Hi Claire, our dealers keep asking for something new for primary schools and coding clubs. I'd like us to make a small classroom robot on four mecanum wheels, which children of eight and up can program to drive ahead, sideways, obliquely and round on the spot. It runs on tables and hard floors. Think 250 a year. It has to fit a storage compartment 210 x 150 mm and 95 mm high, and weigh no more than 1 kg. I want 0.25 m/s ahead and sideways with a 0.3 kg accessory on top, and two hours on a charge from an ordinary USB-C lead.

It should notice obstacles on all four sides, follow black tape 20 mm wide, read colours on the floor, and show an arrow or a letter that the group can read from above. Accessories go on top with four M3 screws on a 50 mm square. Schools already own sensors with Grove plugs, so give it two of those sockets. It will get knocked off a table now and then. The battery mustn't come loose when that happens, and a child mustn't be able to reach it without a tool. Dealers do the repairs at the counter, so a wheel or a motor has to change with hex keys only.

Building one should cost us no more than €220, and I can find about €6,000 for tooling in all. We have our own bench of filament printers, a drill press and an assembly table. Outside we can use the usual firms for sheet metal, milling and turning, small mouldings, circuit boards, springs, cable sets, labels and packaging. Tell me what you'd build.

# The design

**What the floor and the storage box ask**

With its accessory the robot weighs at most 1.3 kg; I aim at 0.9 kg empty, so 1.2 kg loaded. On four wheels that is 2.9 N each. On an uneven floor two diagonal wheels can carry it all, 5.9 N each.

A brisk start at 1 m/s² takes 1.2 N, and I allow 0.6 N for drag. Driving obliquely is the worst case, because only two wheels pull. A mecanum wheel pushes along its roller's axle, with √2 times torque over radius. With wheels of 30 mm radius, each motor must give 1.8 × 0.03 / (2 × 1.41) = 0.019 N m. For 0.25 m/s it must turn at 80 rpm.

**Fitting two motors and two wheels across 150 mm**

Width is the tight dimension. From the middle plane outward I have half of 150 mm, so 75 mm, for motor, coupling and wheel. A common in-line gearmotor with an encoder is about 35 mm long before its shaft. With a 2.5 mm gap at the middle, 13.5 mm of horn and coupler and a 28 mm wheel, that makes 79 mm. It also needs a driver and more wires.

A flat serial bus servo has its driver and encoder inside, three wires, and a case 23.5 mm deep. The same sum gives 2.5 + 23.5 + 13.5 + 28 = 67.5 mm, so the robot is 135 mm wide. The servo is rated at 0.1 N m, five times the need, and turns at 100 rpm: 0.31 m/s. No gear is needed outside it.

The wheel hangs on the servo's own output bearings. A second bearing in the body would have to line up with them through a printed wall, so I leave it out. The price is an overhang of 25.5 mm from the servo's collar to the wheel's middle: 5.9 × 25.5 = 150 N mm.

Each servo sits 1.25 mm deep in a pocket of the floor, under a PETG saddle with two M3 screws. The saddle's feet stay 0.4 mm clear of their bosses, so the screws clamp the servo and not the feet.

**A wheel that stays round**

Nine rollers sit at 45° on a radius of 24.25 mm. Eight would each have to be about 28 mm long and would widen the wheel; twelve would be shorter, but would make 48 rollers a robot where nine a wheel make 36. The roller is 25.5 mm long, 11.5 mm thick in the middle and 8.5 mm at its ends. Where one roller hands over to the next, 20° from its middle, its end stands 24.25 cos 20° + 9.02 sin 20° + 4.25 × 0.97 = 29.99 mm from the axle. The wheel therefore doesn't hop.

The hub is two printed halves, so that each flange prints on its own flat face. Three tapping screws join them, and hollow dowels round the screws keep the two rows of pin seats in step. Then each roller is laid in its bay and its 2 mm steel pin pressed in from the inner side. The pin's knurl, 2.2 mm, bites in a drilled 2.1 mm hole.

The tyre is TPU, moulded on a turned core of 303 stainless steel. A flanged sintered bush is pressed into each end of the core's reamed bore. The cores weigh 0.72 cm³ × 7.9 × 36 = 205 g. Aluminium would save about 135 g, but at the 0.9 kg I aim at there is room for steel, and the weight lies at axle height, under a loaded top. This grade doesn't rust under the tyre and hardly disturbs the compass.

A printed PETG coupler joins servo and wheel: a flange 7.5 mm thick on the horn, and a stub 9 mm across flats in the hub. One M3 screw down the wheel's bore draws the hub against the flange, and crush ribs in the hub take up the play on the stub.

**Body and tooling money**

Injection moulds for two body halves, with side openings for axles and windows, would far exceed €6,000. At 250 a year I print the body in PLA, 2.5 mm thick, on our own machines. The tooling money goes into the roller tyre, at 9,000 a year the one piece that repays a mould.

The body parts at z = 32 mm, and the seam arches over each wheel. The wheel wells belong to the tub, so the shell lifts off with the wheels on. Four M3 x 25 screws from below close it, and they keep children from the cell. The shell prints on its top face. Brass inserts take every machine screw that goes into a print.

**One cell, high up**

Two cells in series would feed the servos directly, but they need balancing and a step-up charger behind USB. I take one 18650 cell, 3.6 V and 3.3 Ah, and raise its voltage to 7 V for the servos. That is 11.9 Wh, or 2.0 h at the 6 W I expect on average. Four stalled servos take 4 × 0.7 × 7 = 19.6 W. With lamps, radio and losses I estimate 9.5 A from a half-spent cell, close under the 10 A at which its protection opens. A cell 5% lower in voltage reaches that, so the controller must limit the servos as the cell empties; how is still to be worked out.

The cell clips in under the main board. Two saddles rise from the tub to within 0.4 mm of it, to keep it in its clip in a fall.

**Eyes, floor sensors and lights**

Since the robot can drive any way, a distance sensor looks out through a window at the nose, the tail and each side. Each board stands in a slot of the tub, and two notched ribs of the shell hold it down.

Three colour sensors look through the floor, 21 mm apart, so a centred 20 mm tape lies under the middle one only. White lamps stand between and beside them, and a carrier gives each its own well against stray light.

On top, 45 lamps at 4.5 mm, a 7 x 7 square without its corners, show a letter. A ring of 16 surrounds them. A translucent PETG disc covers both. It turns in like a bayonet, and notches in the lamp board then lock it.

**Cables, assembly, repair**

Nothing electrical crosses a turning joint. The servo leads loop over the saddles to the floor board. One flat cable and one power lead join the halves, with enough slack to lay the shell beside the tub.

Carrier, floor board, distance boards and servos go into the tub from above. The couplers are screwed on through the axle holes, the shell is fitted out and closed, and the wheels come last. To change a servo, take off its wheel and coupler, lift the shell, unplug the servo's lead, undo the saddle, raise the servo out of its pocket, draw it 1.4 mm inward and lift it out.

**Against the request**

- Size: met, 184 x 135 x 83 mm in 210 x 150 x 95 mm.
- Mass: not shown. My aim is 0.9 kg, the limit 1 kg; a full sum is due, with aluminium cores in reserve.
- Speed: met ahead, 0.31 m/s unloaded and 0.29 at 0.019 N m, against 0.25. Sideways it is the same less some slip, to be tested.
- 0.3 kg on top: motor torque is ample, 0.1 N m against 0.019; the servo bearings' life under the overhang is to be tested.
- Two hours: to be tested. The sum gives 2.0 h, with no reserve, so the draw must come down or the cell grow first.
- USB-C, four M3 on a 50 mm square, two Grove sockets: met. The sockets give 3.3 V, so a sensor that needs 5 V won't run on them. Whether schools own such ones must be asked; they need a 5 V supply. A flat accessory needs spacers over 4 mm to clear the disc.
- Obstacles, tape, colours, legible letters: provided for, to be tested.
- Programming by children of eight: open until there is software to try.
- Falls from a table: to be tested with the cell in, once the blow on saddles and pin tips is worked out.
- Cell behind a tool: met, by four M3 screws.
- Hex keys only: met, with a 2 mm key for wheel, body and saddle, and a 1.5 mm key for the coupler.
- €220, and €6,000 for tooling: not costed. Parts, printing hours and the tyre's mould must be priced. Printing at home, bought pins and bushes, and a single moulding tool serve it.

These weak spots stay open. Only 1.4 mm of print lies outside each pin's tip (29.2 − 26.8 − 1.05). Once the pins are in, they lock the two hubs together, so a worn roller means a new wheel. The flanges' crests clear the floor by 0.7 mm, which suits tables but not deep carpet. Rollers and windows are open to dust, and the PLA body mustn't lie in a hot car; PETG must replace it unless a warning is agreed.

design.py (build123d, millimetres) builds the pieces and their assembly, and ends with product, the parts list, where each made piece names the folder of its shop programs. Its other words: bodies: what moves as one, the first standing still; joins: how the copies of a body hold; joints: a tree, each at 0 in the pose drawn; flexible: thin and springy; rolls: how it runs on the floor; cables: drawn only; order: each copy with the way it comes from, and how far; show: about six seconds of the product at work; along: threaded on before the wire is fixed; yearly: how many are made in a year; spec: the ratings, loads, sizes and flows of such a product; turn: leaves its place by turning; drives: what moves each axis; tools: tool points with their payload. Part 1 of 2:

FILE: design.py
"""Classroom robot on four mecanum wheels. The nose points to -y, the robot's left side to +x."""
import math
from functools import cache

from build123d import *


# Axles
AXLE_Y = 47  # half the wheelbase
WHEEL_X = 53.5  # half the track
WHEEL_R = 30
CORNERS = {"front left": (1, -1, 14), "front right": (-1, -1, 23), "rear left": (1, 1, 0), "rear right": (-1, 1, 20)}  # side, end, angle of the first roller

# Body
NOSE_Y = -92.5
PLAN = [(50, 28), (41, 84), (400, 90), (525, 96), (95, 110)]  # radius of each arc from the nose on, and the heading at its end; the tail's arc closes the outline
BOTTOM = 21
FOOT_CHAMFER = 4.5
WAIST = 31  # the wall leans in from here
LEAN = 4
SEAM = 32
CREASE = 71.5
TOP = 79
SHELL_WALL = 2.5
TUB_WALL = 2.5
SEAM_GAP = 0.2
LIP_PLAY, LIP_T, LIP_H = 0.25, 1.4, 2
FRONT_ARCH = [(-87.5, SEAM), (-81.6, 33.4), (-76.8, 37.5), (-74.5, 45), (-73.1, 50.5), (-70.1, 56), (-62.6, 62.5), (-55, 66), (-47, 67.2), (-35, 65.2), (-22.4, 56.3), (-14.2, 46), (-10.6, SEAM)]
REAR_ARCH = [(10.6, SEAM), (14, 46), (22, 58), (30, 64), (38, 66.5), (46, 66.7), (54, 64.8), (62, 60.3), (68, 53), (71.5, 45), (74, 37.3), (79, 33.3), (85, SEAM)]
WELL_X, WELL_R, WELL_FILLET = 34.5, 34.3, 10
AXLE_HOLE = 20
EYE_X, EYE_Z, EYE_RELIEF = 18.3, 52, 0.6
EYE_D, EYE_INNER_D, PUPIL_D, GLINT_D, GLINT_UP = 27, 22.8, 19.6, 7.2, 6
WINDOW_W, WINDOW_H = 10, 4.4

# Top
DISC_Y = -47
DISC_D, DISC_TOP, DISC_FACE = 60, 83, 81.5
DISC_RIM = (21, 22.6, 26)  # radius of the face, and of the rim's flat, inside and outside
DISC_EDGE, DISC_GAP = 0.8, 0.6
DISC_SKIN, DISC_SEAT_D, DISC_SKIRT, DISC_PLAY = 0.9, 55, 1.6, 0.25
DISC_LUGS, DISC_LUG, DISC_TURN = 3, (1.2, 6, 1.3), 30  # a bayonet under the shell's roof
DISC_KEY_R, DISC_KEY_PLAY = 26.6, 0.3  # each lug reaches down into a notch of the light board, so that the disc can't turn back
MATRIX_LAMPS, MATRIX_PITCH, RING_LAMPS, RING_R = 7, 4.5, 16, 23.5  # the matrix is a square without its corners
GRID_R, GRID_CELL, GABLE = 21.3, 3.3, 60  # a cell in the disc over each lamp of the matrix, and a gabled channel over the ring
DECK_Y, DECK_PITCH = 5, 50  # four M3 threads for accessories
PORT_X, PORT_RECESS = 25, (9, 19, 1.25)
PORT_LATCH = (1.6, 5)  # room beside each socket for the latch of a Grove plug
DECK_SLOT, SWITCH_SLOT = (2.8, 9), (4, 8)
SWITCH_Y, USB_Y = 51.5, 63
USB_RECESS = (13, 7, 1)  # room for the overmould of a USB-C plug

# Screws and heat-set inserts, all M3 unless named
SCREW_HOLE, HEAD_ROOM = 3.4, 6.4
INSERT_D, INSERT_L, INSERT_HOLE_L = 4, 4, 5
BOSS_D = 8
SHORT_SCREW, WHEEL_SCREW = 6, 20
LEAD_IN = 0.4
POSTS = [(x, y) for y in (-81, 81) for x in (-12, 12)]  # close the body
POST_TOP, POST_SEAT, POST_SCREW = 42, 24.5, 25

# Wheel
WHEEL_W = 28
ROLLERS, ROLLER_SLANT = 9, 45
ROLLER_D, ROLLER_END_D, ROLLER_L = 11.5, 8.5, 25.5  # the barrels together outline the wheel's cylinder
ROLLER_AT = WHEEL_R - ROLLER_D / 2
ROLLER_ROOM = 0.6
CORE_D, CORE_END_D, CORE_BELT = 7.5, 6.5, 10  # in the middle and at the ends, and the length of the straight middle
BUSH_FLANGE_D, BUSH_FLANGE_T, END_PLAY = 6, 0.5, 0.25
BUSH_D, BUSH_L, BUSH_BORE, BUSH_TIGHT = 4, 3, 2.05, 0.02
CORE_BORE = BUSH_D - BUSH_TIGHT  # reamed
PIN_D, PIN_L, PIN_CHAMFER, KNURL_D, KNURL_L = 2, 32, 0.2, 2.2, 2
PIN_HOLE, PIN_END_PLAY, PIN_LEAD_IN, PIN_NOTCH, DRILL_POINT = 2.1, 0.3, 0.3, 3, 118
LUG_AT = ROLLER_L / 2 + BUSH_FLANGE_T + END_PLAY  # from a roller's middle to the lug's face
LUG_TIP, LUG_FLANK = 7.2, (8.6, 2)  # the tip from the wheel's middle plane; where the flank ends, across and along the next roller
LOBES = [(LUG_TIP - 1, 28.8, 27.3), (10.5, 29.3, 27.5), (12.6, 29, 27.2), (WHEEL_W / 2, 27.6, 26.3)]
LOBE_ANGLE, RIPPLE = 24.5, 0.6  # a lesser wave stands between two crests
DISH_D, DISH_STEP, DISH_DEPTH, BORE_D = 38.5, 1.8, 7.7, 14.5
HUB_R, HUB_SPLIT, WHEEL_SCREW_SEAT = 17.5, -2.4, 0.5
HUB_SCREWS, HUB_SCREW_R, HUB_SCREW_SEAT, HUB_SCREW_L = 3, 12, -8.5, 13
HUB_DOWEL_D, HUB_DOWEL_H, HUB_PILOT = 6, 1.6, 2.3

# Servo, from the back of its ears, and what holds it
SERVO_X = 21.5
SERVO_L, SERVO_W, SERVO_BACK, SERVO_FRONT, SERVO_OFFSET = 23.2, 12, 19, 4.5, 5.5
SERVO_EARS, SERVO_EAR_T, SERVO_EAR_PITCH = 32, 1.8, 28
SERVO_COLLAR_D, SERVO_COLLAR_H, SPLINE_D, SPLINE_H = 11.4, 2, 4.8, 3
SERVO_JOURNAL, SPLINE_TEETH = 6, 25
SERVO_LEAD_X = 9.5  # where the lead leaves the case
SERVO_Y = AXLE_Y - SERVO_OFFSET
SERVO_SHIFT = 1.4  # lowered so far inboard, slid out into the axle hole, and let down into its seat
SEAT_DEPTH, SEAT_PLAY, SEAT_RIM = 1.25, 0.1, 2
HORN_X, HORN_D, HORN_T, HORN_BOSS_D, HORN_BOSS_H = 32, 17, 2, 6, 1.2
HORN_SCREWS, HORN_SCREW_R, HORN_THREAD, HORN_SCREW_SEAT, HORN_HEAD_ROOM = 3, 6.5, 2, 4, 4.4
COUPLER_D, COUPLER_L, COUPLER_AF, COUPLER_PLAY, COUPLER_INSERT_AT = 18, 16, 9, 0.15, 2.7
COUPLER_FLANGE, COUPLER_END_PLAY = WHEEL_X - WHEEL_W / 2 - HORN_X, 0.5  # the hub is drawn against the flange, never against the stub's end
CRUSH_RIB_D, CRUSH_RIB_AT, CRUSH = 1.6, 1.6, 0.04  # ribs in the hub's hexagon, either side of a flat's middle, take up its play
BRACKET_X, BRACKET_WALL, BRACKET_PLAY, BRACKET_EYE_D = (5.5, 29.5), 3, 0.15, 9
FOOT_X, FOOT_Y, FOOT_D, FOOT_T, FOOT_CUP = 17, 20.5, 12, 2.4, 3
CONE_TOP, CONE_D, CONE_DRAFT = 29, BOSS_D, 10
BRACKET_DRAW = 0.4  # the feet stand so far off their bosses, so that the screws clamp the servo on its bed
FOOT_Z = CONE_TOP + BRACKET_DRAW
FLOOR = BOTTOM + TUB_WALL

# Boards and the places of their parts (x, y, angle)
BOARD_T, THIN_BOARD_T, BOARD_HOLE = 1.6, 1, 3.2
MAIN_Z, MAIN_W, MAIN_TAIL, MAIN_CORNER = 69.4, 56, 71, (9, 16)
AERIAL_EDGE, AERIAL_FROM, AERIAL_ROOM = 23, 32, 15  # the board is cut back under the controller's aerial, and no metal comes near it
MAIN_SCREWS = [*[(x, DECK_Y + y) for y in (-18, 18) for x in (-16, 16)], (-13.5, 66)]  # the last bears the push on the USB socket
HEADER_H, HEADER_PITCH, HEADER_PIN, HEADER_HOLE = 2, 2.54, 0.64, 1
DECK_WAYS, DECK_KEY, DECK_WAY_PITCH, DECK_SOCKET_H = 4, 2, 2, 6.35  # the second way is blocked, so that a plug goes in one way round only
LIGHT_Z = MAIN_Z + BOARD_T + HEADER_H
LIGHT_HEADERS = [(side * 17.5, DISC_Y, 90 + 90 * side) for side in (-1, 1)]  # half a turn apart, so that supply meets supply whichever way round the light board is put on
PORTS = [(PORT_X, DECK_Y, -90), (-PORT_X, DECK_Y, 90)]
DECK_SOCKET_AT, SWITCH_AT, USB_AT = (0, DECK_Y, 0), (0, SWITCH_Y, 90), (0, USB_Y, 0)
HOLDER_AT, MODULE_AT, MAIN_RIBBON_AT, MAIN_POWER_AT = (0, -5.5, 90), (16.3, 48.5, -90), (19.5, -28, 0), (-21, 35, 90)
FLOOR_BOARD_Z = 27
FLOOR_BOARD = [(35, 6), (29, 13), (11, 13), (7, 21)]  # a quarter of its outline
FLOOR_SCREWS = [(24, 8.5), (-24, -8.5)]
SERVO_SOCKETS = [(-6.5 - 5.8 * k, 7, 90) for k in range(4)]
FLOOR_POWER_AT, FLOOR_RIBBON_AT = (-12, -7.5, 0), (14, -4.5, 90)
FLOOR_RIBBONS = [(0, -15.5, 0), (29.5, 0, 90), (0, 15.5, 180), (-29.5, 0, -90)]
LINE_WELLS, LINE_PITCH, LINE_HOLE = 7, 10.5, 5.5  # four white lamps, and three colour sensors between them
CARRIER_RIM, CARRIER_FLOOR, CARRIER_WELL, CARRIER_PLAY = 2, 1.6, 6.4, 0.3
RANGE_W, RANGE_H, RANGE_IN, RANGE_RIBBON_AT = 18, 10, 4.3, (0, -0.6, 180)
RANGE_SENSOR = (4.9, 2.5, 1.55)
RANGE_PLAY, RANGE_NOTCH = 0.1, 2  # the shell's ribs reach so far down over a board's upper edge
PH = dict(pitch=2, end=1.95, w=4.5, h=6, off=0.55, pin=0.5, hole=0.75)  # JST PH
GROVE = dict(PH, end=2, w=5.1, h=8.1)  # Grove, on the holes of a PH
XH = dict(pitch=2.5, end=2.45, w=5.75, h=7, off=0.52, pin=0.64, hole=0.95)  # JST XH
PLUG_PROUD, PLUG_TIGHT, SOCKET_WALL, SOCKET_FLOOR, TAIL_L = 2, 0.04, 0.6, 1.5, 3.2
RIBBON_PITCH, RIBBON_MOUTH, RIBBON_DEPTH, RIBBON_SOCKET_H, RIBBON_T = 0.5, 4.4, 5.6, 2, 0.3
NARROW_WAYS, WIDE_WAYS = 6, 14
WIRE_Z = 43  # the leads cross the brackets at this height
LOOP_Y, LOOP_LOW, LOOP_HIGH = -48, 47, 55  # the spare length of the two cables between the halves lies beside the cell
SOCKET_OF_SERVO = (1, 3, 0, 2)
SWITCH_BODY, SWITCH_LEVER, SWITCH_TRAVEL, SWITCH_PIN_PITCH, SWITCH_HOLE = (11.6, 4, 5), (2.5, 2, 4), 2.5, 2.5, 0.9
USB_BODY, USB_HOLE = (8.94, 3.26, 7), 0.7  # USB-C receptacle
USB_LEGS = [(x, y) for x in (2.4, -2.4) for y in (2.15, -2.15)]
USB_PEGS = [(-3.75, 0.66, 0.66), (3.75, 1, 0.58)]  # place, length and width of their holes
HOLDER_BODY, HOLDER_END, HOLDER_LIP, HOLDER_PAD = (77, 20.6, 14.9), 2.5, 0.4, 39.7
CONTACT_W, CONTACT_T = 6, 0.3
HOLDER_PEGS = [(-36.13, 8, 2.39), (-27.62, -8, 3.45), (27.62, 8, 3.45)]
CELL_D, CELL_L, CELL_BAY, CELL_UP = 18.4, 65, 18.7, 10.4  # 18650
CELL_Z = MAIN_Z - CELL_UP
SADDLE_Y, SADDLE_W, SADDLE_T, SADDLE_SLOT, SADDLE_GAP = 24, 16, 4, 5, 0.3  # under the cell, so that a fall can't throw it out of its clip
MODULE_BODY = (18, 25.5, 3.1)

ON_FLOOR = (Align.CENTER, Align.CENTER, Align.MIN)
HANGING = (Align.CENTER, Align.CENTER, Align.MAX)


def sin(angle):
    return math.sin(math.radians(angle))


def cos(angle):
    return math.cos(math.radians(angle))


def tan(angle):
    return math.tan(math.radians(angle))


def plan_arcs():
    """Centre, radius and the two headings of each arc of the body's left half."""
    arcs, centre, last, start = [], Vector(0, NOSE_Y), 0, 0
    for radius, end in [*PLAN, (None, 180)]:
        radius = radius or last + centre.X / sin(start)
        centre += Vector(sin(start), -cos(start)) * (last - radius)
        arcs.append((centre, radius, start, end))
        last, start = radius, end
    return arcs


NOSE, CHEEK, SIDE, HIP, FLANK, TAIL = plan_arcs()
TAIL_Y = TAIL[0].Y + TAIL[1]
SIDE_X = HIP[0].X + math.sqrt(HIP[1] ** 2 - HIP[0].Y ** 2)
# One frame at each window: x along the wall, y up, z outward
WINDOWS = [Plane((x, y, SEAM), x_dir=(cos(a), sin(a), 0), z_dir=(sin(a), -cos(a), 0)) for x, y, a in ((0, NOSE_Y, 0), (SIDE_X, 0, 90), (0, TAIL_Y, 180), (-SIDE_X, 0, -90))]
DECK_HOLES = [(x, DECK_Y + y) for y in (-DECK_PITCH / 2, DECK_PITCH / 2) for x in (-DECK_PITCH / 2, DECK_PITCH / 2)]
MATRIX = [[((i - MATRIX_LAMPS // 2) * MATRIX_PITCH, (k - MATRIX_LAMPS // 2) * MATRIX_PITCH) for i in range(MATRIX_LAMPS) if {i, k} - {0, MATRIX_LAMPS - 1}] for k in range(MATRIX_LAMPS)]
SERVO_SEATS = [Location((0, end * SERVO_Y, 0), (0, 0, 90 - 90 * side)) for side, end, _ in CORNERS.values()]
FEET = [(side * FOOT_X, end * SERVO_Y + y) for side, end, _ in CORNERS.values() for y in (-FOOT_Y, FOOT_Y)]


def lean_at(z):
    return (z - WAIST) * tan(LEAN)


def plan(z, inset):
    """The body's outline at a height, moved in by inset."""
    with BuildSketch(Plane.XY.offset(z)) as outline:
        with BuildLine():
            CenterArc(NOSE[0], NOSE[1] - inset, -90 - NOSE[3], 2 * NOSE[3])
            CenterArc(TAIL[0], TAIL[1] - inset, TAIL[2] - 90, 2 * (180 - TAIL[2]))
            for centre, radius, start, end in (CHEEK, SIDE, HIP, FLANK):
                CenterArc(centre, radius - inset, start - 90, end - start)
                CenterArc((-centre.X, centre.Y), radius - inset, 270 - end, end - start)
        make_face()
    return outline.sketch.face()


@cache
def skin(wall=0.0, roof=0.0):
    """The whole body as one solid, or the room behind a wall of that thickness, with roof under the top and over the bottom."""
    corner, crown = roof * tan(22.5), lean_at(CREASE) + wall
    rows = [(BOTTOM + roof, wall + FOOT_CHAMFER - roof + corner), (BOTTOM + FOOT_CHAMFER + corner, wall), (WAIST, wall),
            (CREASE - corner, lean_at(CREASE - corner) + wall), (TOP - roof, crown + TOP - CREASE - roof + corner)]
    sections = [plan(z, inset) for z, inset in rows]
    with BuildPart() as body:
        loft(sections, ruled=True)
    return body.part


def under_seam(grow):
    """All that lies under the seam and its four arches, which are moved out by grow."""
    def grown(points):
        ways = [Vector(b) - Vector(a) for a, b in zip(points, points[2:])]
        inner = [Vector(p) + Vector(-w.Y, w.X).normalized() * grow for p, w in zip(points[1:], ways)]
        return [Vector(points[0]) + Vector(-grow, grow), *inner, Vector(points[-1]) + Vector(grow, grow)]

    front, rear = grown(FRONT_ARCH), grown(REAR_ARCH)
    with BuildPart() as region:
        with BuildSketch(Plane.YZ):
            with BuildLine():
                Spline(front, tangents=[(1, 0), (0.1, -1)], tangent_scalars=(1, 1))
                Line(front[-1], rear[0])
                Spline(rear, tangents=[(0.1, 1), (1, 0)], tangent_scalars=(1, 1))
                Polyline(rear[-1], (TAIL_Y + 5, SEAM + grow), (TAIL_Y + 5, 0), (NOSE_Y - 5, 0), (NOSE_Y - 5, SEAM + grow), front[0])
            make_face()
        extrude(amount=WHEEL_X, both=True)
    return region.part


def wells(wall):
    """The four bowls that the wheels run in, with the bottom's chamfer, grown by a wall."""
    x, r, foot = WELL_X - wall, WELL_R + wall, BOTTOM + FOOT_CHAMFER + wall * tan(22.5)
    with BuildPart() as well:
        with BuildSketch(Plane.XY.offset(WHEEL_R)) as section:
            with Locations((x, 0)):
                Rectangle(WHEEL_W, 2 * r, align=(Align.MIN, Align.CENTER))
            fillet(section.vertices().group_by(Axis.X)[0], WELL_FILLET + wall)
        extrude(amount=foot - WHEEL_R)
        extrude(well.faces().sort_by(Axis.Z)[0], amount=foot - BOTTOM + 1, taper=-45)
        with BuildSketch(Plane.XY.offset(WHEEL_R)) as half:
            with Locations((x, 0)):
                Rectangle(WHEEL_W, r, align=(Align.MIN, Align.MIN))
            fillet(half.vertices().group_by(Axis.X)[0].sort_by(Axis.Y)[-1], WELL_FILLET + wall)
        revolve(axis=Axis((0, 0, WHEEL_R), (1, 0, 0)), revolution_arc=180)
    return [Location((0, end * AXLE_Y, 0), (0, 0, 90 - 90 * side)) * well.part for side, end, _ in CORNERS.values()]


def insert_hole(depth=INSERT_HOLE_L):
    """A hole for a heat-set insert, from z = 0 down."""
    with BuildPart() as hole:
        Cylinder(INSERT_D / 2, depth, align=HANGING)
        Cone(INSERT_D / 2, INSERT_D / 2 + LEAD_IN, LEAD_IN, align=HANGING)
    return hole.part


def eyes():
    with BuildPart() as relief:
        with BuildSketch(Plane.XZ.offset(AXLE_Y)):
            with Locations((-EYE_X, EYE_Z), (EYE_X, EYE_Z)):
                Circle(EYE_D / 2)
                Circle(EYE_INNER_D / 2, mode=Mode.SUBTRACT)
                Circle(PUPIL_D / 2)
                with Locations((0, GLINT_UP)):
                    Circle(GLINT_D / 2, mode=Mode.SUBTRACT)
                with Locations((0, PUPIL_D / 2)):
                    Rectangle(GLINT_D * 0.6, 3, mode=Mode.SUBTRACT)
        extrude(amount=AXLE_Y)
        add(skin(-EYE_RELIEF), mode=Mode.INTERSECT)
    return relief.part


def shell_fittings():
    """Posts, bosses and ribs inside the shell."""
    front, back = RANGE_IN - RANGE_PLAY, RANGE_IN + THIN_BOARD_T + RANGE_PLAY
    notch = [(front - 0.7, -RANGE_NOTCH), (front, -1), (front, 0), (back, 0), (back, -1), (back + 0.7, -RANGE_NOTCH)]
    with BuildPart() as fittings:
        with Locations(*[(x, y, TOP) for x, y in MAIN_SCREWS]):
            Cylinder(BOSS_D / 2, TOP - MAIN_Z - BOARD_T, align=HANGING)
        with Locations(*[(x, y, TOP) for x, y in DECK_HOLES]):
            Cylinder(BOSS_D / 2, INSERT_HOLE_L + 1.5, align=HANGING)
        for x, y in POSTS:
            with Locations((x, y, POST_TOP)):
                Cylinder(BOSS_D / 2, TOP - POST_TOP, align=ON_FLOOR)
                with Locations((0, math.copysign(BOSS_D, y), 0)):
                    Box(TUB_WALL, 1.5 * BOSS_D, TOP - POST_TOP, align=ON_FLOOR)
        for window in WINDOWS:  # two notched ribs keep each range board down and upright
            for x in (-RANGE_W / 3, RANGE_W / 3):
                with BuildSketch(Plane(window.from_local_coords((x, RANGE_H / 2 + SEAM_GAP, 0)), x_dir=-window.z_dir, z_dir=window.x_dir)):
                    Polygon((0, -RANGE_NOTCH), *notch, (back + 2, -RANGE_NOTCH), (back + 2, 2), (0, 14), align=None)
                extrude(amount=TUB_WALL / 2, both=True)
        add(skin(SHELL_WALL / 2, SHELL_WALL / 2), mode=Mode.INTERSECT)
    return fittings.part


def make_shell():
    with BuildPart() as shell:
        add(skin())
        add(eyes())
        add(skin(SHELL_WALL, SHELL_WALL), mode=Mode.SUBTRACT)
        add(under_seam(0), mode=Mode.SUBTRACT)
        add(shell_fittings())
        with BuildSketch(*WINDOWS):
            SlotOverall(WINDOW_W, WINDOW_H)
        extrude(amount=RANGE_IN, both=True, mode=Mode.SUBTRACT)
        with Locations((0, DISC_Y, TOP)):
            CounterSinkHole(DISC_SEAT_D / 2, DISC_SEAT_D / 2 + LEAD_IN, SHELL_WALL + 1, 90)
            with PolarLocations(DISC_SEAT_D / 2, DISC_LUGS, DISC_TURN):
                Box(2 * (DISC_LUG[0] + LIP_PLAY), DISC_LUG[1] + 1, SHELL_WALL + 1, align=HANGING, mode=Mode.SUBTRACT)
        with BuildSketch(Plane.XY.offset(TOP)):  # finger recesses round the side ports
            with Locations(*[(x + math.copysign(1, x), y) for x, y, _ in PORTS]):
                RectangleRounded(*PORT_RECESS[:2], PORT_RECESS[0] / 2 - 1)
        extrude(amount=-PORT_RECESS[2], taper=30, mode=Mode.SUBTRACT)
        with BuildSketch(Plane.XY.offset(TOP)):
            with Locations(USB_AT[:2]):
                RectangleRounded(*USB_RECESS[:2], 2)
        extrude(amount=-USB_RECESS[2], mode=Mode.SUBTRACT)
        with BuildSketch(Plane.XY.offset(TOP)):  # openings over the sockets and the switch
            with Locations(*[above(place) * Pos(0, -GROVE["off"]) for place in PORTS]):
                RectangleRounded(socket_length(GROVE, 4) + 0.8, GROVE["w"] + 0.6, 0.5)
                RectangleRounded(PORT_LATCH[1], GROVE["w"] / 2 + PORT_LATCH[0], 0.5, align=(Align.CENTER, Align.MIN))
            with Locations(DECK_SOCKET_AT[:2]):
                RectangleRounded(*DECK_SLOT, 0.5)
            with Locations(SWITCH_AT[:2]):
                RectangleRounded(*SWITCH_SLOT, 0.5)
            with Locations(USB_AT[:2]):
                SlotOverall(USB_BODY[0] + 0.6, USB_BODY[1] + 0.6)
        extrude(amount=-SHELL_WALL - 1, mode=Mode.SUBTRACT)
        with Locations(*[(x, y, TOP) for x, y in DECK_HOLES]):
            add(insert_hole(), mode=Mode.SUBTRACT)
        with Locations(*[Location((x, y, MAIN_Z + BOARD_T), (180, 0, 0)) for x, y in MAIN_SCREWS]):
            add(insert_hole(INSERT_HOLE_L + 0.5), mode=Mode.SUBTRACT)
        with Locations(*[Location((x, y, POST_TOP), (180, 0, 0)) for x, y in POSTS]):
            add(insert_hole(POST_SEAT + POST_SCREW + 1.5 - POST_TOP), mode=Mode.SUBTRACT)
    return shell.part


def tub_lip():
    """The rim that stands inside the shell."""
    with BuildPart() as lip:
        add(skin(SHELL_WALL + LIP_PLAY, TUB_WALL / 2))
        add(under_seam(LIP_H), mode=Mode.INTERSECT)
    return lip.part


def tub_room():
    with BuildPart() as room:
        add(skin(SHELL_WALL + LIP_PLAY + LIP_T, TUB_WALL))
        add(wells(TUB_WALL), mode=Mode.SUBTRACT)
    return room.part


def servo_seat():
    """The pocket that takes a servo's case and ears, about the servo's middle."""
    with BuildPart() as seat:
        with BuildSketch(Plane.XY.offset(WHEEL_R - SERVO_W / 2)):
            with Locations((SERVO_X - SERVO_BACK - SEAT_PLAY, 0)):
                Rectangle(SERVO_BACK + SERVO_FRONT + 2 * SEAT_PLAY, SERVO_L + 2 * SEAT_PLAY, align=(Align.MIN, Align.CENTER))
            with Locations((SERVO_X + SERVO_EAR_T / 2, 0)):
                Rectangle(SERVO_EAR_T + 2 * LEAD_IN, SERVO_EARS + 2 * LEAD_IN)
            with Locations((SERVO_X + SERVO_FRONT, 0)):  # room for the collar, either way round
                Rectangle(2 * SEAT_RIM + 2, SERVO_L - 2 * SEAT_RIM)
        extrude(amount=SEAT_DEPTH - LEAD_IN)
        extrude(seat.faces().sort_by(Axis.Z)[-1], amount=LEAD_IN + 0.1, taper=-45)
    return seat.part


def cell_saddle():
    """It stands just under the cell."""
    with BuildPart() as saddle:
        with BuildSketch(Plane.XZ):
            with Locations((0, BOTTOM + 1)):
                Rectangle(SADDLE_W, CELL_Z - CELL_D / 3 - BOTTOM - 1, align=(Align.CENTER, Align.MIN))
            with Locations((0, CELL_Z - CELL_D / 2 - SADDLE_GAP)):
                Circle(CELL_D / 2 + 2, align=(Align.CENTER, Align.MIN), mode=Mode.SUBTRACT)
            with Locations((0, FLOOR_BOARD_Z + 1)):
                RectangleRounded(SADDLE_SLOT, CELL_Z, 1.5, align=(Align.CENTER, Align.MIN), mode=Mode.SUBTRACT)
        extrude(amount=SADDLE_T / 2, both=True)
    return saddle.part


def tub_fittings():
    """Posts, bosses, beds, saddles and guides on the tub's floor."""
    root = FLOOR - TUB_WALL / 2
    with BuildPart() as fittings:
        with Locations(*[w.location for w in WINDOWS]):  # guides of the range boards
            with Locations((0, -2 * SEAM_GAP, -SHELL_WALL - 0.6)):
                Box(RANGE_W + 3.6, SEAM - root, RANGE_IN, align=(Align.CENTER, Align.MAX, Align.MAX))
        add(skin(TUB_WALL / 2, TUB_WALL / 2), mode=Mode.INTERSECT)
        with Locations((0, -SERVO_Y, root), (0, SERVO_Y, root)):  # a bed under each pair of servos ties their four bosses together
            Box(2 * (SERVO_X + SERVO_FRONT + SEAT_RIM), 2 * (FOOT_Y - 1), WHEEL_R - SERVO_W / 2 + SEAT_DEPTH - root, align=ON_FLOOR)
        with Locations((0, -SADDLE_Y, 0), (0, SADDLE_Y, 0)):
            add(cell_saddle())
        with Locations(*[(x, y, root) for x, y in FEET]):
            Cone(CONE_D / 2 + (CONE_TOP - root) * tan(CONE_DRAFT), CONE_D / 2, CONE_TOP - root, align=ON_FLOOR)
        with Locations(*[(x, y, root) for x, y in FLOOR_SCREWS]):
            Cylinder(BOSS_D / 2, FLOOR_BOARD_Z - root, align=ON_FLOOR)
        for x, y in POSTS:
            with BuildSketch(Plane.XZ.offset(-y)):
                Polygon((x, root), (x + HEAD_ROOM / 2 + TUB_WALL, root), (x + HEAD_ROOM / 2 + TUB_WALL, POST_SEAT + 1), (x + BOSS_D / 2, POST_SEAT + 4), (x + BOSS_D / 2, POST_TOP), (x, POST_TOP), align=None)
            revolve(axis=Axis((x, y, 0), (0, 0, 1)))
    return fittings.part


def range_slot():
    """Takes a range board from above, with room for its sensor and its socket."""
    edge, front, back = RANGE_W / 2 + 0.2, RANGE_IN - RANGE_PLAY, RANGE_IN + THIN_BOARD_T + RANGE_PLAY
    half = [(edge - 2.2, front - 1.2), (edge - 2.2, front), (edge, front), (edge, back), (edge - 1.7, back), (edge - 1.7, back + 2.5)]
    with BuildPart() as slot:
        with BuildSketch(Plane.XZ.offset(RANGE_H / 2)):
            Polygon(*[(x, -z) for x, z in half], *[(-x, -z) for x, z in reversed(half)], align=None)
        extrude(amount=2 * RANGE_H, dir=(0, 1, 0))
        with Locations((0, -SEAM_GAP, 0)):
            Box(2 * edge, RANGE_H, back, align=(Align.CENTER, Align.MIN, Align.MAX))
    return slot.part


def make_tub():
    with BuildPart() as tub:
        add(skin())
        add(under_seam(-SEAM_GAP), mode=Mode.INTERSECT)
        add(tub_lip())
        add(wells(0), mode=Mode.SUBTRACT)
        add(tub_room(), mode=Mode.SUBTRACT)
        add(tub_fittings())
        with Locations(*SERVO_SEATS):
            add(servo_seat(), mode=Mode.SUBTRACT)
        with Locations(*[wheel_place(side, end, 90, HORN_X - HORN_T - SERVO_SHIFT - 0.2) for side, end, _ in CORNERS.values()]):
            Cylinder(AXLE_HOLE / 2, WELL_FILLET, align=ON_FLOOR, mode=Mode.SUBTRACT)
        with Locations(*[w.location for w in WINDOWS]):
            add(range_slot(), mode=Mode.SUBTRACT)
        with BuildSketch(*WINDOWS):
            SlotOverall(WINDOW_W, WINDOW_H)
        extrude(amount=RANGE_IN, both=True, mode=Mode.SUBTRACT)
        with Locations((0, 0, FLOOR_BOARD_Z)):
            with GridLocations(LINE_PITCH, 0, LINE_WELLS, 1):
                Cylinder(LINE_HOLE / 2, FLOOR_BOARD_Z, align=HANGING, mode=Mode.SUBTRACT)
        with Locations(*[(x, y, CONE_TOP) for x, y in FEET], *[(x, y, FLOOR_BOARD_Z) for x, y in FLOOR_SCREWS]):
            add(insert_hole(), mode=Mode.SUBTRACT)
        with Locations(*[Location((x, y, BOTTOM), (180, 0, 0)) for x, y in POSTS]):
            CounterBoreHole(SCREW_HOLE / 2, HEAD_ROOM / 2, POST_SEAT - BOTTOM, POST_TOP - BOTTOM)
    return tub.part


def make_light_disc():
    """A diffuser with a channel over the ring of lamps, and a cell over each lamp of the matrix."""
    face, inner, outer = DISC_RIM
    (reach, width, height), low = DISC_LUG, LIGHT_Z - 0.2
    seat, foot, brim, cone = DISC_SEAT_D / 2 - DISC_PLAY, TOP - SHELL_WALL - height - 0.1, TOP + DISC_GAP, TOP - LEAD_IN - DISC_PLAY + 0.1
    skirt = seat - DISC_SKIRT
    eaves = DISC_FACE - (skirt - GRID_R) / 2 * tan(GABLE)
    channel = [(GRID_R, foot), (GRID_R, eaves), ((GRID_R + skirt) / 2, DISC_FACE), (skirt, eaves), (skirt, foot)]
    with BuildPart() as disc:
        with BuildSketch(Plane.XZ):
            Polygon((0, foot), *channel, (seat - LEAD_IN, foot), (seat, foot + LEAD_IN), (seat, cone),
                    (seat + brim - cone, brim), (DISC_D / 2, brim), (DISC_D / 2, brim + DISC_EDGE), (outer, DISC_TOP), (inner, DISC_TOP), (face, DISC_FACE), (0, DISC_FACE), align=None)
        revolve(axis=Axis.Z)
        with BuildSketch(Plane.XY.offset(foot)):
            with Locations(*[lamp for row in MATRIX for lamp in row]):
                Rectangle(GRID_CELL, GRID_CELL)
        extrude(amount=DISC_FACE - DISC_SKIN - foot, mode=Mode.SUBTRACT)
        with BuildSketch(Plane.XY.offset(foot)):  # room for the soldered ends of the header pins
            with Locations(*[(x, y - DISC_Y) for x, y, _ in LIGHT_HEADERS]):
                SlotOverall(3 * HEADER_PITCH + 1, HEADER_PITCH + 0.3, rotation=90)
        extrude(amount=1.2, mode=Mode.SUBTRACT)
        with BuildSketch(Plane.XY.offset(foot)):
            with PolarLocations(DISC_SEAT_D / 2, DISC_LUGS):
                Rectangle(2 * reach, width)
        extrude(amount=height)
        with BuildSketch(Plane.XY.offset(low)):
            with PolarLocations(DISC_KEY_R, DISC_LUGS):
                Rectangle(DISC_SEAT_D / 2 + reach - DISC_KEY_R, width, align=(Align.MIN, Align.CENTER))
        extrude(amount=foot - low)
        chamfer(disc.edges().group_by(Axis.Z)[0], LEAD_IN)
    return disc.part


def make_bracket():
    """A saddle over the servo, about the servo's middle; the ears slide into its slots."""
    (x0, x1), inner = BRACKET_X, SERVO_L / 2 + BRACKET_PLAY
    roof, low = WHEEL_R + SERVO_W / 2, FOOT_Z - FOOT_CUP
    with BuildPart() as bracket:
        with BuildSketch(Plane.YZ.offset(x0)) as saddle:
            with Locations((0, low)):
                Rectangle(2 * (inner + BRACKET_WALL), roof + BRACKET_WALL - low, align=(Align.CENTER, Align.MIN))
            fillet(saddle.vertices().group_by(Axis.Y)[-1], BRACKET_WALL)
        extrude(amount=x1 - x0)
        with BuildSketch(Plane.XY.offset(low)):
            with Locations((FOOT_X, 0)):
                SlotCenterToCenter(2 * FOOT_Y, FOOT_D, rotation=90)
        extrude(amount=FOOT_CUP + FOOT_T)
        with BuildSketch(Plane.YZ.offset(FOOT_X - HEAD_ROOM / 2 - 2), Plane.YZ.offset(FOOT_X + HEAD_ROOM / 2 - 1.6)):  # gussets
            with Locations((0, FOOT_Z + FOOT_T)):
                Trapezoid(2 * (FOOT_Y - 1.5), roof - FOOT_Z - FOOT_T, 42, align=(Align.CENTER, Align.MIN))
        extrude(amount=2)
        with Locations((FOOT_X, 0, roof)):
            Box(2 * x1, 2 * inner, SERVO_W + 2, align=HANGING, mode=Mode.SUBTRACT)
        with BuildSketch(Plane.YZ.offset(0)):  # lead-in
            with Locations((0, low)):
                Trapezoid(2 * inner + 1.2, 1, 45, align=(Align.CENTER, Align.MIN))
        extrude(amount=x1, mode=Mode.SUBTRACT)
        with Locations((SERVO_X + SERVO_EAR_T / 2, 0, roof)):
            Box(SERVO_EAR_T + 2 * BRACKET_PLAY, SERVO_EARS + 1, SERVO_W + 2, align=HANGING, mode=Mode.SUBTRACT)
        with BuildSketch(Plane.XZ):  # lead-in for the ears
            with Locations((SERVO_X + SERVO_EAR_T / 2, low)):
                Trapezoid(SERVO_EAR_T + 2 * BRACKET_PLAY + 1.2, 1, 45, align=(Align.CENTER, Align.MIN))
        extrude(amount=(SERVO_EARS + 1) / 2, both=True, mode=Mode.SUBTRACT)
        with Locations((SERVO_X + SERVO_FRONT, 0, roof)):  # room for collar and horn
            Box(x1, SERVO_EARS, SERVO_W + 2, align=(Align.MIN, Align.CENTER, Align.MAX), mode=Mode.SUBTRACT)
        with Locations((SERVO_LEAD_X, 0, WHEEL_R + 3)):  # way for the lead
            Box(2.4, 2 * FOOT_Y, SERVO_W, align=HANGING, mode=Mode.SUBTRACT)
        with Locations((FOOT_X + 1, 0, roof + BRACKET_WALL)):
            Hole(BRACKET_EYE_D / 2)
        with Locations(*[(FOOT_X, y, FOOT_Z) for y in (-FOOT_Y, FOOT_Y)]):
            Cone(CONE_D / 2 + BRACKET_PLAY + FOOT_CUP * tan(CONE_DRAFT), CONE_D / 2 + BRACKET_PLAY, FOOT_CUP, align=HANGING, mode=Mode.SUBTRACT)
            Cylinder(SCREW_HOLE / 2, FOOT_T, align=ON_FLOOR, mode=Mode.SUBTRACT)
            with Locations((0, 0, FOOT_T)):
                Cylinder(HEAD_ROOM / 2, SERVO_W, align=ON_FLOOR, mode=Mode.SUBTRACT)
    return bracket.part


def make_coupler():
    """The wheel screw runs through the stub to an insert, and clamps the hub on the flange, which takes the torque and the tilt.."""
    with BuildPart() as coupler:
        Cylinder(COUPLER_D / 2, COUPLER_FLANGE, align=ON_FLOOR)
        chamfer(coupler.edges().filter_by(GeomType.CIRCLE), LEAD_IN)
        with BuildSketch(Plane.XY.offset(HORN_SCREW_SEAT)):
            with PolarLocations(COUPLER_AF / 2, HORN_SCREWS):
                RectangleRounded(COUPLER_D / 2, HORN_HEAD_ROOM, 1.5, align=(Align.MIN, Align.CENTER))
        extrude(amount=COUPLER_FLANGE, mode=Mode.SUBTRACT)
        with BuildSketch():
            RegularPolygon(COUPLER_AF / 2, 6, major_radius=False, rotation=30)
        extrude(amount=COUPLER_L)
        chamfer(coupler.edges().group_by(Axis.Z)[-1], 0.6)
        with Locations(Location((0, 0, 0), (180, 0, 0))):  # centres on the horn's boss
            CounterSinkHole(HORN_BOSS_D / 2 + 0.1, HORN_BOSS_D / 2 + 0.1 + LEAD_IN, HORN_BOSS_H + LEAD_IN, 90)
            Hole(INSERT_D / 2, COUPLER_INSERT_AT + INSERT_HOLE_L)
            Hole(SCREW_HOLE / 2)
        with Locations((0, 0, COUPLER_INSERT_AT)):  # leads the insert in, and prints without support
            Cone(HORN_BOSS_D / 2 + 0.1, INSERT_D / 2, COUPLER_INSERT_AT - HORN_BOSS_H - LEAD_IN, align=HANGING, mode=Mode.SUBTRACT)
        with Locations((0, 0, HORN_SCREW_SEAT)):
            with PolarLocations(HORN_SCREW_R, HORN_SCREWS):
                Hole(1.15, HORN_SCREW_SEAT)
    return coupler.part


def roller_places(hand):
    """Each roller's frame in its wheel: z along the pin, toward the outer hub."""
    return [Rot(0, 0, 360 / ROLLERS * k) * Pos(ROLLER_AT, 0, 0) * Rot(-ROLLER_SLANT * hand, 0, 0) for k in range(ROLLERS)]


def barrel(grow, half):
    """Half a roller's outline, grown by a gap, on the plane XZ."""
    with BuildSketch(Plane.XZ) as outline:
        with BuildLine():
            ThreePointArc((ROLLER_END_D / 2 + grow, -half), (ROLLER_D / 2 + grow, 0), (ROLLER_END_D / 2 + grow, half))
            Polyline((ROLLER_END_D / 2 + grow, half), (0, half), (0, -half), (ROLLER_END_D / 2 + grow, -half))
        make_face()
    return outline.sketch


def roller_bay():
    """The room round a roller, open to the outside."""
    end, (across, along) = ROLLER_END_D / 2 + ROLLER_ROOM + 0.15, LUG_FLANK
    with BuildPart() as bay:
        revolve(barrel(ROLLER_ROOM, LUG_AT), Axis.Z)
        with BuildSketch(Plane.YZ.offset(-2)):
            Polygon((end, LUG_AT), (-end, LUG_AT), (-across, along), (-across, -LUG_AT), (across, -LUG_AT), (across, along), align=None)
        extrude(amount=ROLLER_D)
    return bay.part


@cache
def crown():
    """One side of a right-hand wheel: a wavy flange with a lug for each pin, on its half of the hub."""
    angles = [LOBE_ANGLE + 360 / ROLLERS * k / 4 for k in range(4 * ROLLERS)]
    with BuildPart() as side:
        for z, crest, valley in LOBES:
            with BuildSketch(Plane.XY.offset(z)):
                with BuildLine():
                    radii = [crest, valley, valley + RIPPLE, valley] * ROLLERS
                    Spline([(r * cos(a), r * sin(a)) for r, a in zip(radii, angles)], tangents=[(-sin(a), cos(a)) for a in angles], periodic=True)
                make_face()
        loft()
        Cylinder(HUB_R, LUG_TIP, align=ON_FLOOR)
        with BuildSketch(Plane.XZ):
            Polygon((HUB_R, 0), (WHEEL_R, 0), (WHEEL_R, LUG_TIP), (ROLLER_AT - 0.5, LUG_TIP), (ROLLER_AT - 1.5, LUG_TIP + 1.5), (ROLLER_AT - 4, LUG_TIP + 1.5), (HUB_R + 2, LUG_TIP + 0.5), (HUB_R, LUG_TIP - 1.5), align=None)
        revolve(axis=Axis.Z, mode=Mode.SUBTRACT)
        with Locations(*roller_places(1)):
            add(roller_bay(), mode=Mode.SUBTRACT)
    return side.part


def outer_pin_hole():
    """A blind hole all round the pin's tip."""
    r, bottom = PIN_HOLE / 2, PIN_L / 2 + PIN_END_PLAY
    with BuildPart() as hole:
        with BuildSketch(Plane.XZ):
            Polygon((0, LUG_AT - 1), (r + PIN_LEAD_IN + 1, LUG_AT - 1), (r, LUG_AT + PIN_LEAD_IN), (r, bottom), (0, bottom + r / tan(DRILL_POINT / 2)), align=None)
        revolve(axis=Axis.Z)
    return hole.part


def inner_pin_hole():
    """The pin is pushed in from a notch in the rim, through its roller, until it is flush and its knurl has bitten."""
    r, mouth = PIN_HOLE / 2, -PIN_L / 2 - PIN_LEAD_IN
    with BuildPart() as hole:
        with BuildSketch(Plane.XZ):
            Polygon((0, mouth), (r + PIN_LEAD_IN, mouth), (r, -PIN_L / 2), (r, 0), (0, 0), align=None)
        revolve(axis=Axis.Z)
        with BuildSketch(Plane.XY.offset(mouth)):
            with Locations((ROLLER_D / 4, 0)):
                SlotCenterToCenter(ROLLER_D / 2, PIN_NOTCH)
        extrude(amount=-ROLLER_D)
    return hole.part


@cache
def make_outer_hub_right():
    face = WHEEL_W / 2
    with BuildPart() as hub:
        add(crown())
        Cylinder(HUB_R, -HUB_SPLIT, align=HANGING)
        with BuildSketch(Plane.XZ):  # dish, bore and screw hole
            Polygon((0, HUB_SPLIT), (SCREW_HOLE / 2, HUB_SPLIT), (SCREW_HOLE / 2, WHEEL_SCREW_SEAT), (BORE_D / 2, WHEEL_SCREW_SEAT), (BORE_D / 2, face - DISH_DEPTH), (DISH_D / 2 - LEAD_IN, face - DISH_STEP),
                    (DISH_D / 2 - LEAD_IN, face - LEAD_IN), (DISH_D / 2, face), (0, face), align=None)
        revolve(axis=Axis.Z, mode=Mode.SUBTRACT)
        with Locations(*roller_places(1)):
            add(outer_pin_hole(), mode=Mode.SUBTRACT)
        with Locations((0, 0, HUB_SPLIT)):  # hollow dowels clock the two hubs
            with PolarLocations(HUB_SCREW_R, HUB_SCREWS):
                Cone(HUB_DOWEL_D / 2 - LEAD_IN, HUB_DOWEL_D / 2, HUB_DOWEL_H, align=HANGING)
        with Locations((0, 0, HUB_SCREW_SEAT + HUB_SCREW_L + 1)):
            with PolarLocations(HUB_SCREW_R, HUB_SCREWS):
                Cylinder(HUB_PILOT / 2, HUB_SCREW_L, align=HANGING, mode=Mode.SUBTRACT)
    return hub.part


@cache
def make_inner_hub_right():
    face, socket = -WHEEL_W / 2, HORN_X + COUPLER_L + COUPLER_END_PLAY - WHEEL_X
    with BuildPart() as hub:
        add(crown(), rotation=(180, 0, 0))
        split(bisect_by=Plane.XY.offset(HUB_SPLIT), keep=Keep.BOTTOM)
        with Locations(*roller_places(1)):
            add(inner_pin_hole(), mode=Mode.SUBTRACT)
        with BuildSketch(Plane.XY.offset(face)):  # takes the coupler
            RegularPolygon(COUPLER_AF / 2 + COUPLER_PLAY, 6, major_radius=False, rotation=30)
            with PolarLocations((COUPLER_AF + CRUSH_RIB_D) / 2 - CRUSH, 3):
                with Locations((0, -CRUSH_RIB_AT), (0, CRUSH_RIB_AT)):
                    Circle(CRUSH_RIB_D / 2, mode=Mode.SUBTRACT)
        extrude(amount=socket - face, mode=Mode.SUBTRACT)
        with BuildSketch(Plane.XY.offset(face)):
            RegularPolygon(COUPLER_AF / 2 + 0.7, 6, major_radius=False, rotation=30)
        extrude(amount=1, taper=45, mode=Mode.SUBTRACT)
        Hole(SCREW_HOLE / 2)
        with Locations(Location((0, 0, face), (180, 0, 0))):
            with PolarLocations(HUB_SCREW_R, HUB_SCREWS):
                CounterBoreHole(SCREW_HOLE / 2 - 0.1, HEAD_ROOM / 2, HUB_SCREW_SEAT - face)
        with Locations((0, 0, HUB_SPLIT)):
            with PolarLocations(HUB_SCREW_R, HUB_SCREWS):
                Cone(HUB_DOWEL_D / 2 - LEAD_IN + 0.05, HUB_DOWEL_D / 2 + 0.1, HUB_DOWEL_H + 0.2, align=HANGING, mode=Mode.SUBTRACT)
    return hub.part


def make_outer_hub_left():
    with BuildPart() as hub:
        add(make_outer_hub_right())
        mirror(about=Plane.XZ, mode=Mode.REPLACE)
    return hub.part


def make_inner_hub_left():
    with BuildPart() as hub:
        add(make_inner_hub_right())
        mirror(about=Plane.XZ, mode=Mode.REPLACE)
    return hub.part


def core_outline():
    """Half a core's outline on the plane XZ: thickest in the middle, which keys the tyre."""
    half = [(0, ROLLER_L / 2), (CORE_END_D / 2, ROLLER_L / 2), (CORE_D / 2, CORE_BELT / 2)]
    with BuildSketch(Plane.XZ) as outline:
        Polygon(*[(r, -z) for r, z in half], *reversed(half), align=None)
    return outline.sketch


def make_roller_core():
    """One reamed bore holds both bushes in line. It is stainless, so that it neither rusts under the tyre nor pulls the compass."""
    with BuildPart() as core:
        revolve(core_outline(), Axis.Z)
        Hole(CORE_BORE / 2)
        chamfer(core.edges().filter_by(GeomType.CIRCLE).group_by(SortBy.RADIUS)[0], PIN_LEAD_IN)
    return core.part


def make_roller_tyre():
    """It is moulded on the core, which is degreased and coated with a bonding primer first."""
    with BuildPart() as tyre:
        revolve(barrel(0, ROLLER_L / 2), Axis.Z)
        revolve(core_outline(), Axis.Z, mode=Mode.SUBTRACT)
    return tyre.part


def socket_length(kind, ways):
    return (ways - 1) * kind["pitch"] + 2 * kind["end"]


def pin_row(pitch, ways):
    return [((k - (ways - 1) / 2) * pitch, 0) for k in range(ways)]


def above(place, z=0.0):
    """A part's frame on the upper face of a board."""
    return Location((*place[:2], z), (0, 0, place[2]))


def below(place, z=0.0):
    """A part's frame on the lower face of a board."""
    return above(place, z) * Rot(0, 180, 0)


HEADER_PINS = [(0, y) for y, _ in pin_row(HEADER_PITCH, 3)]


def make_main_board():
    half, (cut_x, cut_y) = MAIN_W / 2, MAIN_CORNER
    with BuildPart() as board:
        with BuildSketch():
            with BuildLine():
                ThreePointArc((-half, DISC_Y), (0, DISC_Y - half), (half, DISC_Y))
                Polyline((half, DISC_Y), (half, AERIAL_FROM), (AERIAL_EDGE, AERIAL_FROM + half - AERIAL_EDGE), (AERIAL_EDGE, MAIN_TAIL - cut_y / 2), (half - cut_x, MAIN_TAIL),
                         (cut_x - half, MAIN_TAIL), (-half, MAIN_TAIL - cut_y), (-half, DISC_Y))
            make_face()
        extrude(amount=BOARD_T)
        with Locations(*MAIN_SCREWS):
            Hole(BOARD_HOLE / 2)
        for frames, pins, d in (([above(p) for p in LIGHT_HEADERS], HEADER_PINS, HEADER_HOLE), ([above(p) for p in PORTS], pin_row(GROVE["pitch"], 4), GROVE["hole"]),
                                ([below(MAIN_POWER_AT)], pin_row(XH["pitch"], 3), XH["hole"]), ([above(SWITCH_AT)], pin_row(SWITCH_PIN_PITCH, 3), SWITCH_HOLE),
                                ([above(USB_AT)], USB_LEGS, USB_HOLE), *[([below(HOLDER_AT)], [(x, y)], d) for x, y, d in HOLDER_PEGS]):
            with Locations(*frames):
                with Locations(*pins):
                    Hole(d / 2)
        with BuildSketch():
            for x, length, width in USB_PEGS:
                with Locations((USB_AT[0] + x, USB_AT[1])):
                    SlotOverall(length, width) if length > width else Circle(width / 2)
        extrude(amount=BOARD_T, mode=Mode.SUBTRACT)
    return board.part

def make_light_board():
    with BuildPart() as board:
        with BuildSketch():
            Circle(MAIN_W / 2)
            with PolarLocations(DISC_KEY_R - DISC_KEY_PLAY, DISC_LUGS):
                RectangleRounded(DISC_LUG[1], DISC_LUG[1] + 2 * DISC_KEY_PLAY, 0.5, align=(Align.MIN, Align.CENTER), mode=Mode.SUBTRACT)
        extrude(amount=THIN_BOARD_T)
        with Locations(*[(x, y - DISC_Y) for x, y, _ in LIGHT_HEADERS]):
            with Locations(*HEADER_PINS):
                Hole(HEADER_HOLE / 2)
    return board.part


def floor_board_outline():
    half = [*FLOOR_BOARD, *[(-x, y) for x, y in reversed(FLOOR_BOARD)]]
    return [*half, *[(-x, -y) for x, y in half]]


def make_floor_board():
    with BuildPart() as board:
        with BuildSketch():
            Polygon(*floor_board_outline(), align=None)
        extrude(amount=BOARD_T)
        with Locations(*FLOOR_SCREWS):
            Hole(BOARD_HOLE / 2)
        for places, kind in ((SERVO_SOCKETS, PH), ([FLOOR_POWER_AT], XH)):
            with Locations(*[above(p) for p in places]):
                with Locations(*pin_row(kind["pitch"], 3)):
                    Hole(kind["hole"] / 2)
    return board.part


def make_carrier():
    """A tray under the floor board, with a light-tight well for each colour sensor and each of their lamps."""
    height = FLOOR_BOARD_Z - FLOOR
    with BuildPart() as carrier:
        with BuildSketch():
            Polygon(*floor_board_outline(), align=None)
        extrude(amount=height)
        with BuildSketch(Plane.XY.offset(height)):  # room for the pins under the board
            Polygon(*floor_board_outline(), align=None)
            offset(amount=-CARRIER_RIM)
        extrude(amount=CARRIER_FLOOR - height, mode=Mode.SUBTRACT)
        with BuildSketch():
            SlotCenterToCenter((LINE_WELLS - 1) * LINE_PITCH, CARRIER_WELL + CARRIER_RIM)
            with Locations(*FLOOR_SCREWS):
                Circle(BOSS_D / 2 + CARRIER_RIM)
        extrude(amount=height)
        with GridLocations(LINE_PITCH, 0, LINE_WELLS, 1):
            Hole(CARRIER_WELL / 2)
        with Locations(*[Location((x, y, 0), (180, 0, 0)) for x, y in FLOOR_SCREWS]):  # the tub's bosses locate it
            CounterSinkHole(BOSS_D / 2 + CARRIER_PLAY, BOSS_D / 2 + CARRIER_PLAY + LEAD_IN, height, 90)
    return carrier.part


def make_range_board():
    with BuildPart() as board:
        Box(RANGE_W, RANGE_H, THIN_BOARD_T, align=ON_FLOOR)
    return board.part


# Bought parts

def make_servo_case():
    """The output's axis is z, the back of the ears is z = 0, and the longer end points to -x."""
    with BuildPart() as case:
        with BuildSketch(Plane.XY.offset(-SERVO_BACK)):
            with Locations((-SERVO_OFFSET, 0)):
                RectangleRounded(SERVO_L, SERVO_W, 0.8)
        extrude(amount=SERVO_BACK + SERVO_FRONT)
        with BuildSketch(Plane.XY.offset(3 - SERVO_BACK), Plane.XY.offset(-3.5)):  # seams of floor and lid
            with Locations((-SERVO_OFFSET, 0)):
                Rectangle(SERVO_L + 1, SERVO_W + 1)
                RectangleRounded(SERVO_L - 0.5, SERVO_W - 0.5, 0.6, mode=Mode.SUBTRACT)
        extrude(amount=0.25, mode=Mode.SUBTRACT)
        with BuildSketch():
            with Locations((-SERVO_OFFSET, 0)):
                RectangleRounded(SERVO_EARS, SERVO_W, 1)
                with GridLocations(SERVO_EAR_PITCH, SERVO_W / 2, 2, 2):
                    Circle(1, mode=Mode.SUBTRACT)
        extrude(amount=SERVO_EAR_T)
        with Locations((0, 0, SERVO_FRONT)):
            Cylinder(SERVO_COLLAR_D / 2, SERVO_COLLAR_H, align=ON_FLOOR)
            with Locations((-SERVO_COLLAR_D / 2 - 1, 0)):
                Cylinder(SERVO_COLLAR_D / 4, SERVO_COLLAR_H, align=ON_FLOOR)
        with Locations((0, 0, SERVO_FRONT + SERVO_COLLAR_H)):
            Hole(SPLINE_D / 2 + 0.03, SERVO_JOURNAL)
    return case.part


def make_servo_output():
    top = SERVO_FRONT + SERVO_COLLAR_H + SPLINE_H
    with BuildPart() as output:
        with Locations((0, 0, top)):
            Cylinder(SPLINE_D / 2, SPLINE_H + SERVO_JOURNAL, align=HANGING)
            with PolarLocations(SPLINE_D / 2, SPLINE_TEETH):
                Box(0.5, 0.3, SPLINE_H - 0.4, align=HANGING, mode=Mode.SUBTRACT)
    return output.part


def make_servo_horn():
    """The round horn with its middle screw, as it comes on the servo."""
    face, low = HORN_X - SERVO_X, SERVO_FRONT + SERVO_COLLAR_H + 0.4
    with BuildPart() as horn:
        with Locations((0, 0, face)):
            Cylinder(HORN_D / 2, HORN_T, align=HANGING)
            Cylinder(SPLINE_D / 2 + 1.4, face - low, align=HANGING)
            Cylinder(HORN_BOSS_D / 2, HORN_BOSS_H, align=ON_FLOOR)
            with PolarLocations(HORN_SCREW_R, HORN_SCREWS):
                Hole(HORN_THREAD / 2)
        Cylinder(SPLINE_D / 2, SERVO_FRONT + SERVO_COLLAR_H + SPLINE_H, align=ON_FLOOR, mode=Mode.SUBTRACT)
    return horn.part


def shank(d, length, point):
    with BuildSketch(Plane.XZ) as half:
        Polygon((0, 0), (0, -length), (d / 2 - point[0], -length), (d / 2, point[1] - length), (d / 2, 0), align=None)
    return half.sketch


def button_screw(length):
    """ISO 7380 M3"""
    with BuildPart() as screw:
        revolve(shank(3, length, (0.35, 0.35)), Axis.Z)
        with BuildSketch(Plane.XZ):
            with BuildLine():
                Polyline((1.2, 1.65), (0, 1.65), (0, 0), (2.85, 0), (2.85, 0.35))
                RadiusArc((2.85, 0.35), (1.2, 1.65), -3)
            make_face()
        revolve(axis=Axis.Z)
        with BuildSketch(Plane.XY.offset(1.65)):
            RegularPolygon(1, 6, major_radius=False)
        extrude(amount=-1.1, mode=Mode.SUBTRACT)
    return screw.part


def make_body_screw():
    return button_screw(POST_SCREW)


def make_wheel_screw():
    return button_screw(WHEEL_SCREW)


def make_bracket_screw():
    return button_screw(SHORT_SCREW)


def make_board_screw():
    return button_screw(SHORT_SCREW)


def make_horn_screw():
    """ISO 4762 M2"""
    with BuildPart() as screw:
        revolve(shank(HORN_THREAD, HORN_SCREW_SEAT + HORN_T, (0.25, 0.25)), Axis.Z)
        Cylinder(1.9, 2, align=ON_FLOOR)
        chamfer(screw.edges().sort_by(Axis.Z)[-1], 0.15)
        with BuildSketch(Plane.XY.offset(2)):
            RegularPolygon(0.75, 6, major_radius=False)
        extrude(amount=-1.1, mode=Mode.SUBTRACT)
    return screw.part


def make_hub_screw():
    """Pan-head tapping screw 2.9"""
    with BuildPart() as screw:
        revolve(shank(2.9, HUB_SCREW_L, (1.15, 2.3)), Axis.Z)
        Cylinder(2.75, 2.4, align=ON_FLOOR)
        fillet(screw.edges().sort_by(Axis.Z)[-1], 1.2)
        with Locations((0, 0, 2.4)):
            Box(2.8, 0.6, 1.4, align=HANGING, mode=Mode.SUBTRACT)
            Box(0.6, 2.8, 1.4, align=HANGING, mode=Mode.SUBTRACT)
    return screw.part


def make_insert():
    with BuildPart() as insert:
        Cylinder(INSERT_D / 2, INSERT_L, align=HANGING)
        Hole(1.5)
    return insert.part


def make_roller_pin():
    with BuildPart() as pin:
        Cylinder(PIN_D / 2, PIN_L, align=ON_FLOOR)
        chamfer(pin.edges().sort_by(Axis.Z)[-1], PIN_CHAMFER)
        Cylinder(KNURL_D / 2, KNURL_L, align=ON_FLOOR)  # the knurl
    return pin.part


def make_roller_bush():
    """The flange's back is z = 0."""
    with BuildPart() as bush:
        Cylinder(BUSH_D / 2, BUSH_L - BUSH_FLANGE_T, align=HANGING)
        chamfer(bush.edges().sort_by(Axis.Z)[0], PIN_CHAMFER)
        Cylinder(BUSH_FLANGE_D / 2, BUSH_FLANGE_T, align=ON_FLOOR)
        with Locations((0, 0, BUSH_FLANGE_T), Location((0, 0, BUSH_FLANGE_T - BUSH_L), (180, 0, 0))):
            CounterSinkHole(BUSH_BORE / 2, BUSH_BORE / 2 + PIN_LEAD_IN, BUSH_L, 90)
    return bush.part


def make_cell():
    with BuildPart() as cell:
        Cylinder(CELL_D / 2, CELL_L - 1.2, align=ON_FLOOR)
        chamfer(cell.edges().filter_by(GeomType.CIRCLE), 0.45)
        Cylinder(3.3, CELL_L, align=ON_FLOOR)
    return cell.part


def make_cell_holder():
    """A surface-mount tray; the lips in its middle clip the cell in."""
    length, width, height = HOLDER_BODY
    with BuildPart() as tray:
        Box(length, width, height, align=ON_FLOOR)
        with BuildSketch(Plane.YZ):
            with Locations((0, CELL_UP)):
                Circle(CELL_BAY / 2)
                Rectangle(CELL_D - 2 * HOLDER_LIP, height, align=(Align.CENTER, Align.MIN))
        extrude(amount=length / 2 - HOLDER_END, both=True, mode=Mode.SUBTRACT)
        with Locations(*[(x, 0, CELL_UP - 3) for x in (-length / 4 - 1, length / 4 + 1)]):  # room for fingers
            Box(length / 4, width, height, align=ON_FLOOR, mode=Mode.SUBTRACT)
        with Locations(*[(x, 0, CELL_UP) for x in (4 - length / 2 + HOLDER_END, length / 2 - HOLDER_END - 4)]):
            Box(8, CELL_BAY, height, align=ON_FLOOR, mode=Mode.SUBTRACT)
        with Locations(*[(x, 0, 0) for x in (-length / 2, length / 2)]):  # ways of the contacts
            Box(2 * HOLDER_END + 2, CONTACT_W, 2 * CONTACT_T, mode=Mode.SUBTRACT)
        with Locations(*[(x, 0, 0) for x in (HOLDER_END + 0.5 - length / 2, length / 2 - HOLDER_END - 0.5)]):
            Box(1, CONTACT_W, height, align=ON_FLOOR, mode=Mode.SUBTRACT)
        for x, y, d in HOLDER_PEGS:
            with Locations((x, y, 0)):
                Cylinder(d / 2 - 0.1, BOARD_T - 0.2, align=HANGING)
    return tray.part


def make_cell_contact():
    """A leaf on the holder's end wall, drawn 0.3 into the cell that it presses on."""
    wall, t, touch, top = HOLDER_BODY[0] / 2 - HOLDER_END, CONTACT_T, CELL_L / 2 - 0.3, HOLDER_BODY[2]
    with BuildPart() as contact:
        with BuildSketch(Plane.XZ):
            Polygon((HOLDER_PAD + 3, 0), (HOLDER_PAD + 3, t), (wall, t), (wall, top), (wall - 1, top), (touch, CELL_UP), (touch + 1, CELL_UP - 3), (touch + 1 + t, CELL_UP - 3),
                    (touch + t, CELL_UP), (wall - 0.8, top - t), (wall - t, top - t), (wall - t, 0), align=None)
        extrude(amount=CONTACT_W / 2, both=True)
    return contact.part


def socket_mouth(kind, ways, tight=0.0):
    """The keyed outline that a wire-to-board plug has and its socket takes."""
    with BuildSketch(Plane.XY.offset(SOCKET_FLOOR)) as mouth:
        with Locations((0, -kind["off"])):
            Rectangle(socket_length(kind, ways) - 2 * SOCKET_WALL + tight, kind["w"] - 2 * SOCKET_WALL + tight)
            Rectangle((ways - 1) * kind["pitch"], kind["w"] / 2, align=(Align.CENTER, Align.MIN))
    return mouth.sketch


def wire_socket(kind, ways):
    with BuildPart() as socket:
        with Locations((0, -kind["off"])):
            Box(socket_length(kind, ways), kind["w"], kind["h"], align=ON_FLOOR)
        extrude(socket_mouth(kind, ways), amount=kind["h"], mode=Mode.SUBTRACT)
        with Locations(*[(x, y, -TAIL_L) for x, y in pin_row(kind["pitch"], ways)]):
            Box(kind["pin"], kind["pin"], TAIL_L + kind["h"] - 1, align=ON_FLOOR)
    return socket.part


def wire_plug(kind, ways):
    with BuildPart() as plug:
        extrude(socket_mouth(kind, ways, PLUG_TIGHT), amount=kind["h"] + PLUG_PROUD - SOCKET_FLOOR)
        with Locations((0, -kind["off"], kind["h"] + PLUG_PROUD)):  # grip
            Box(socket_length(kind, ways), kind["w"], PLUG_PROUD / 2, align=HANGING)
        with Locations(*pin_row(kind["pitch"], ways)):
            Box(kind["pin"], kind["pin"], kind["h"], align=ON_FLOOR, mode=Mode.SUBTRACT)
    return plug.part


def make_servo_socket():
    return wire_socket(PH, 3)


def make_servo_plug():
    return wire_plug(PH, 3)


def make_port_socket():
    return wire_socket(GROVE, 4)
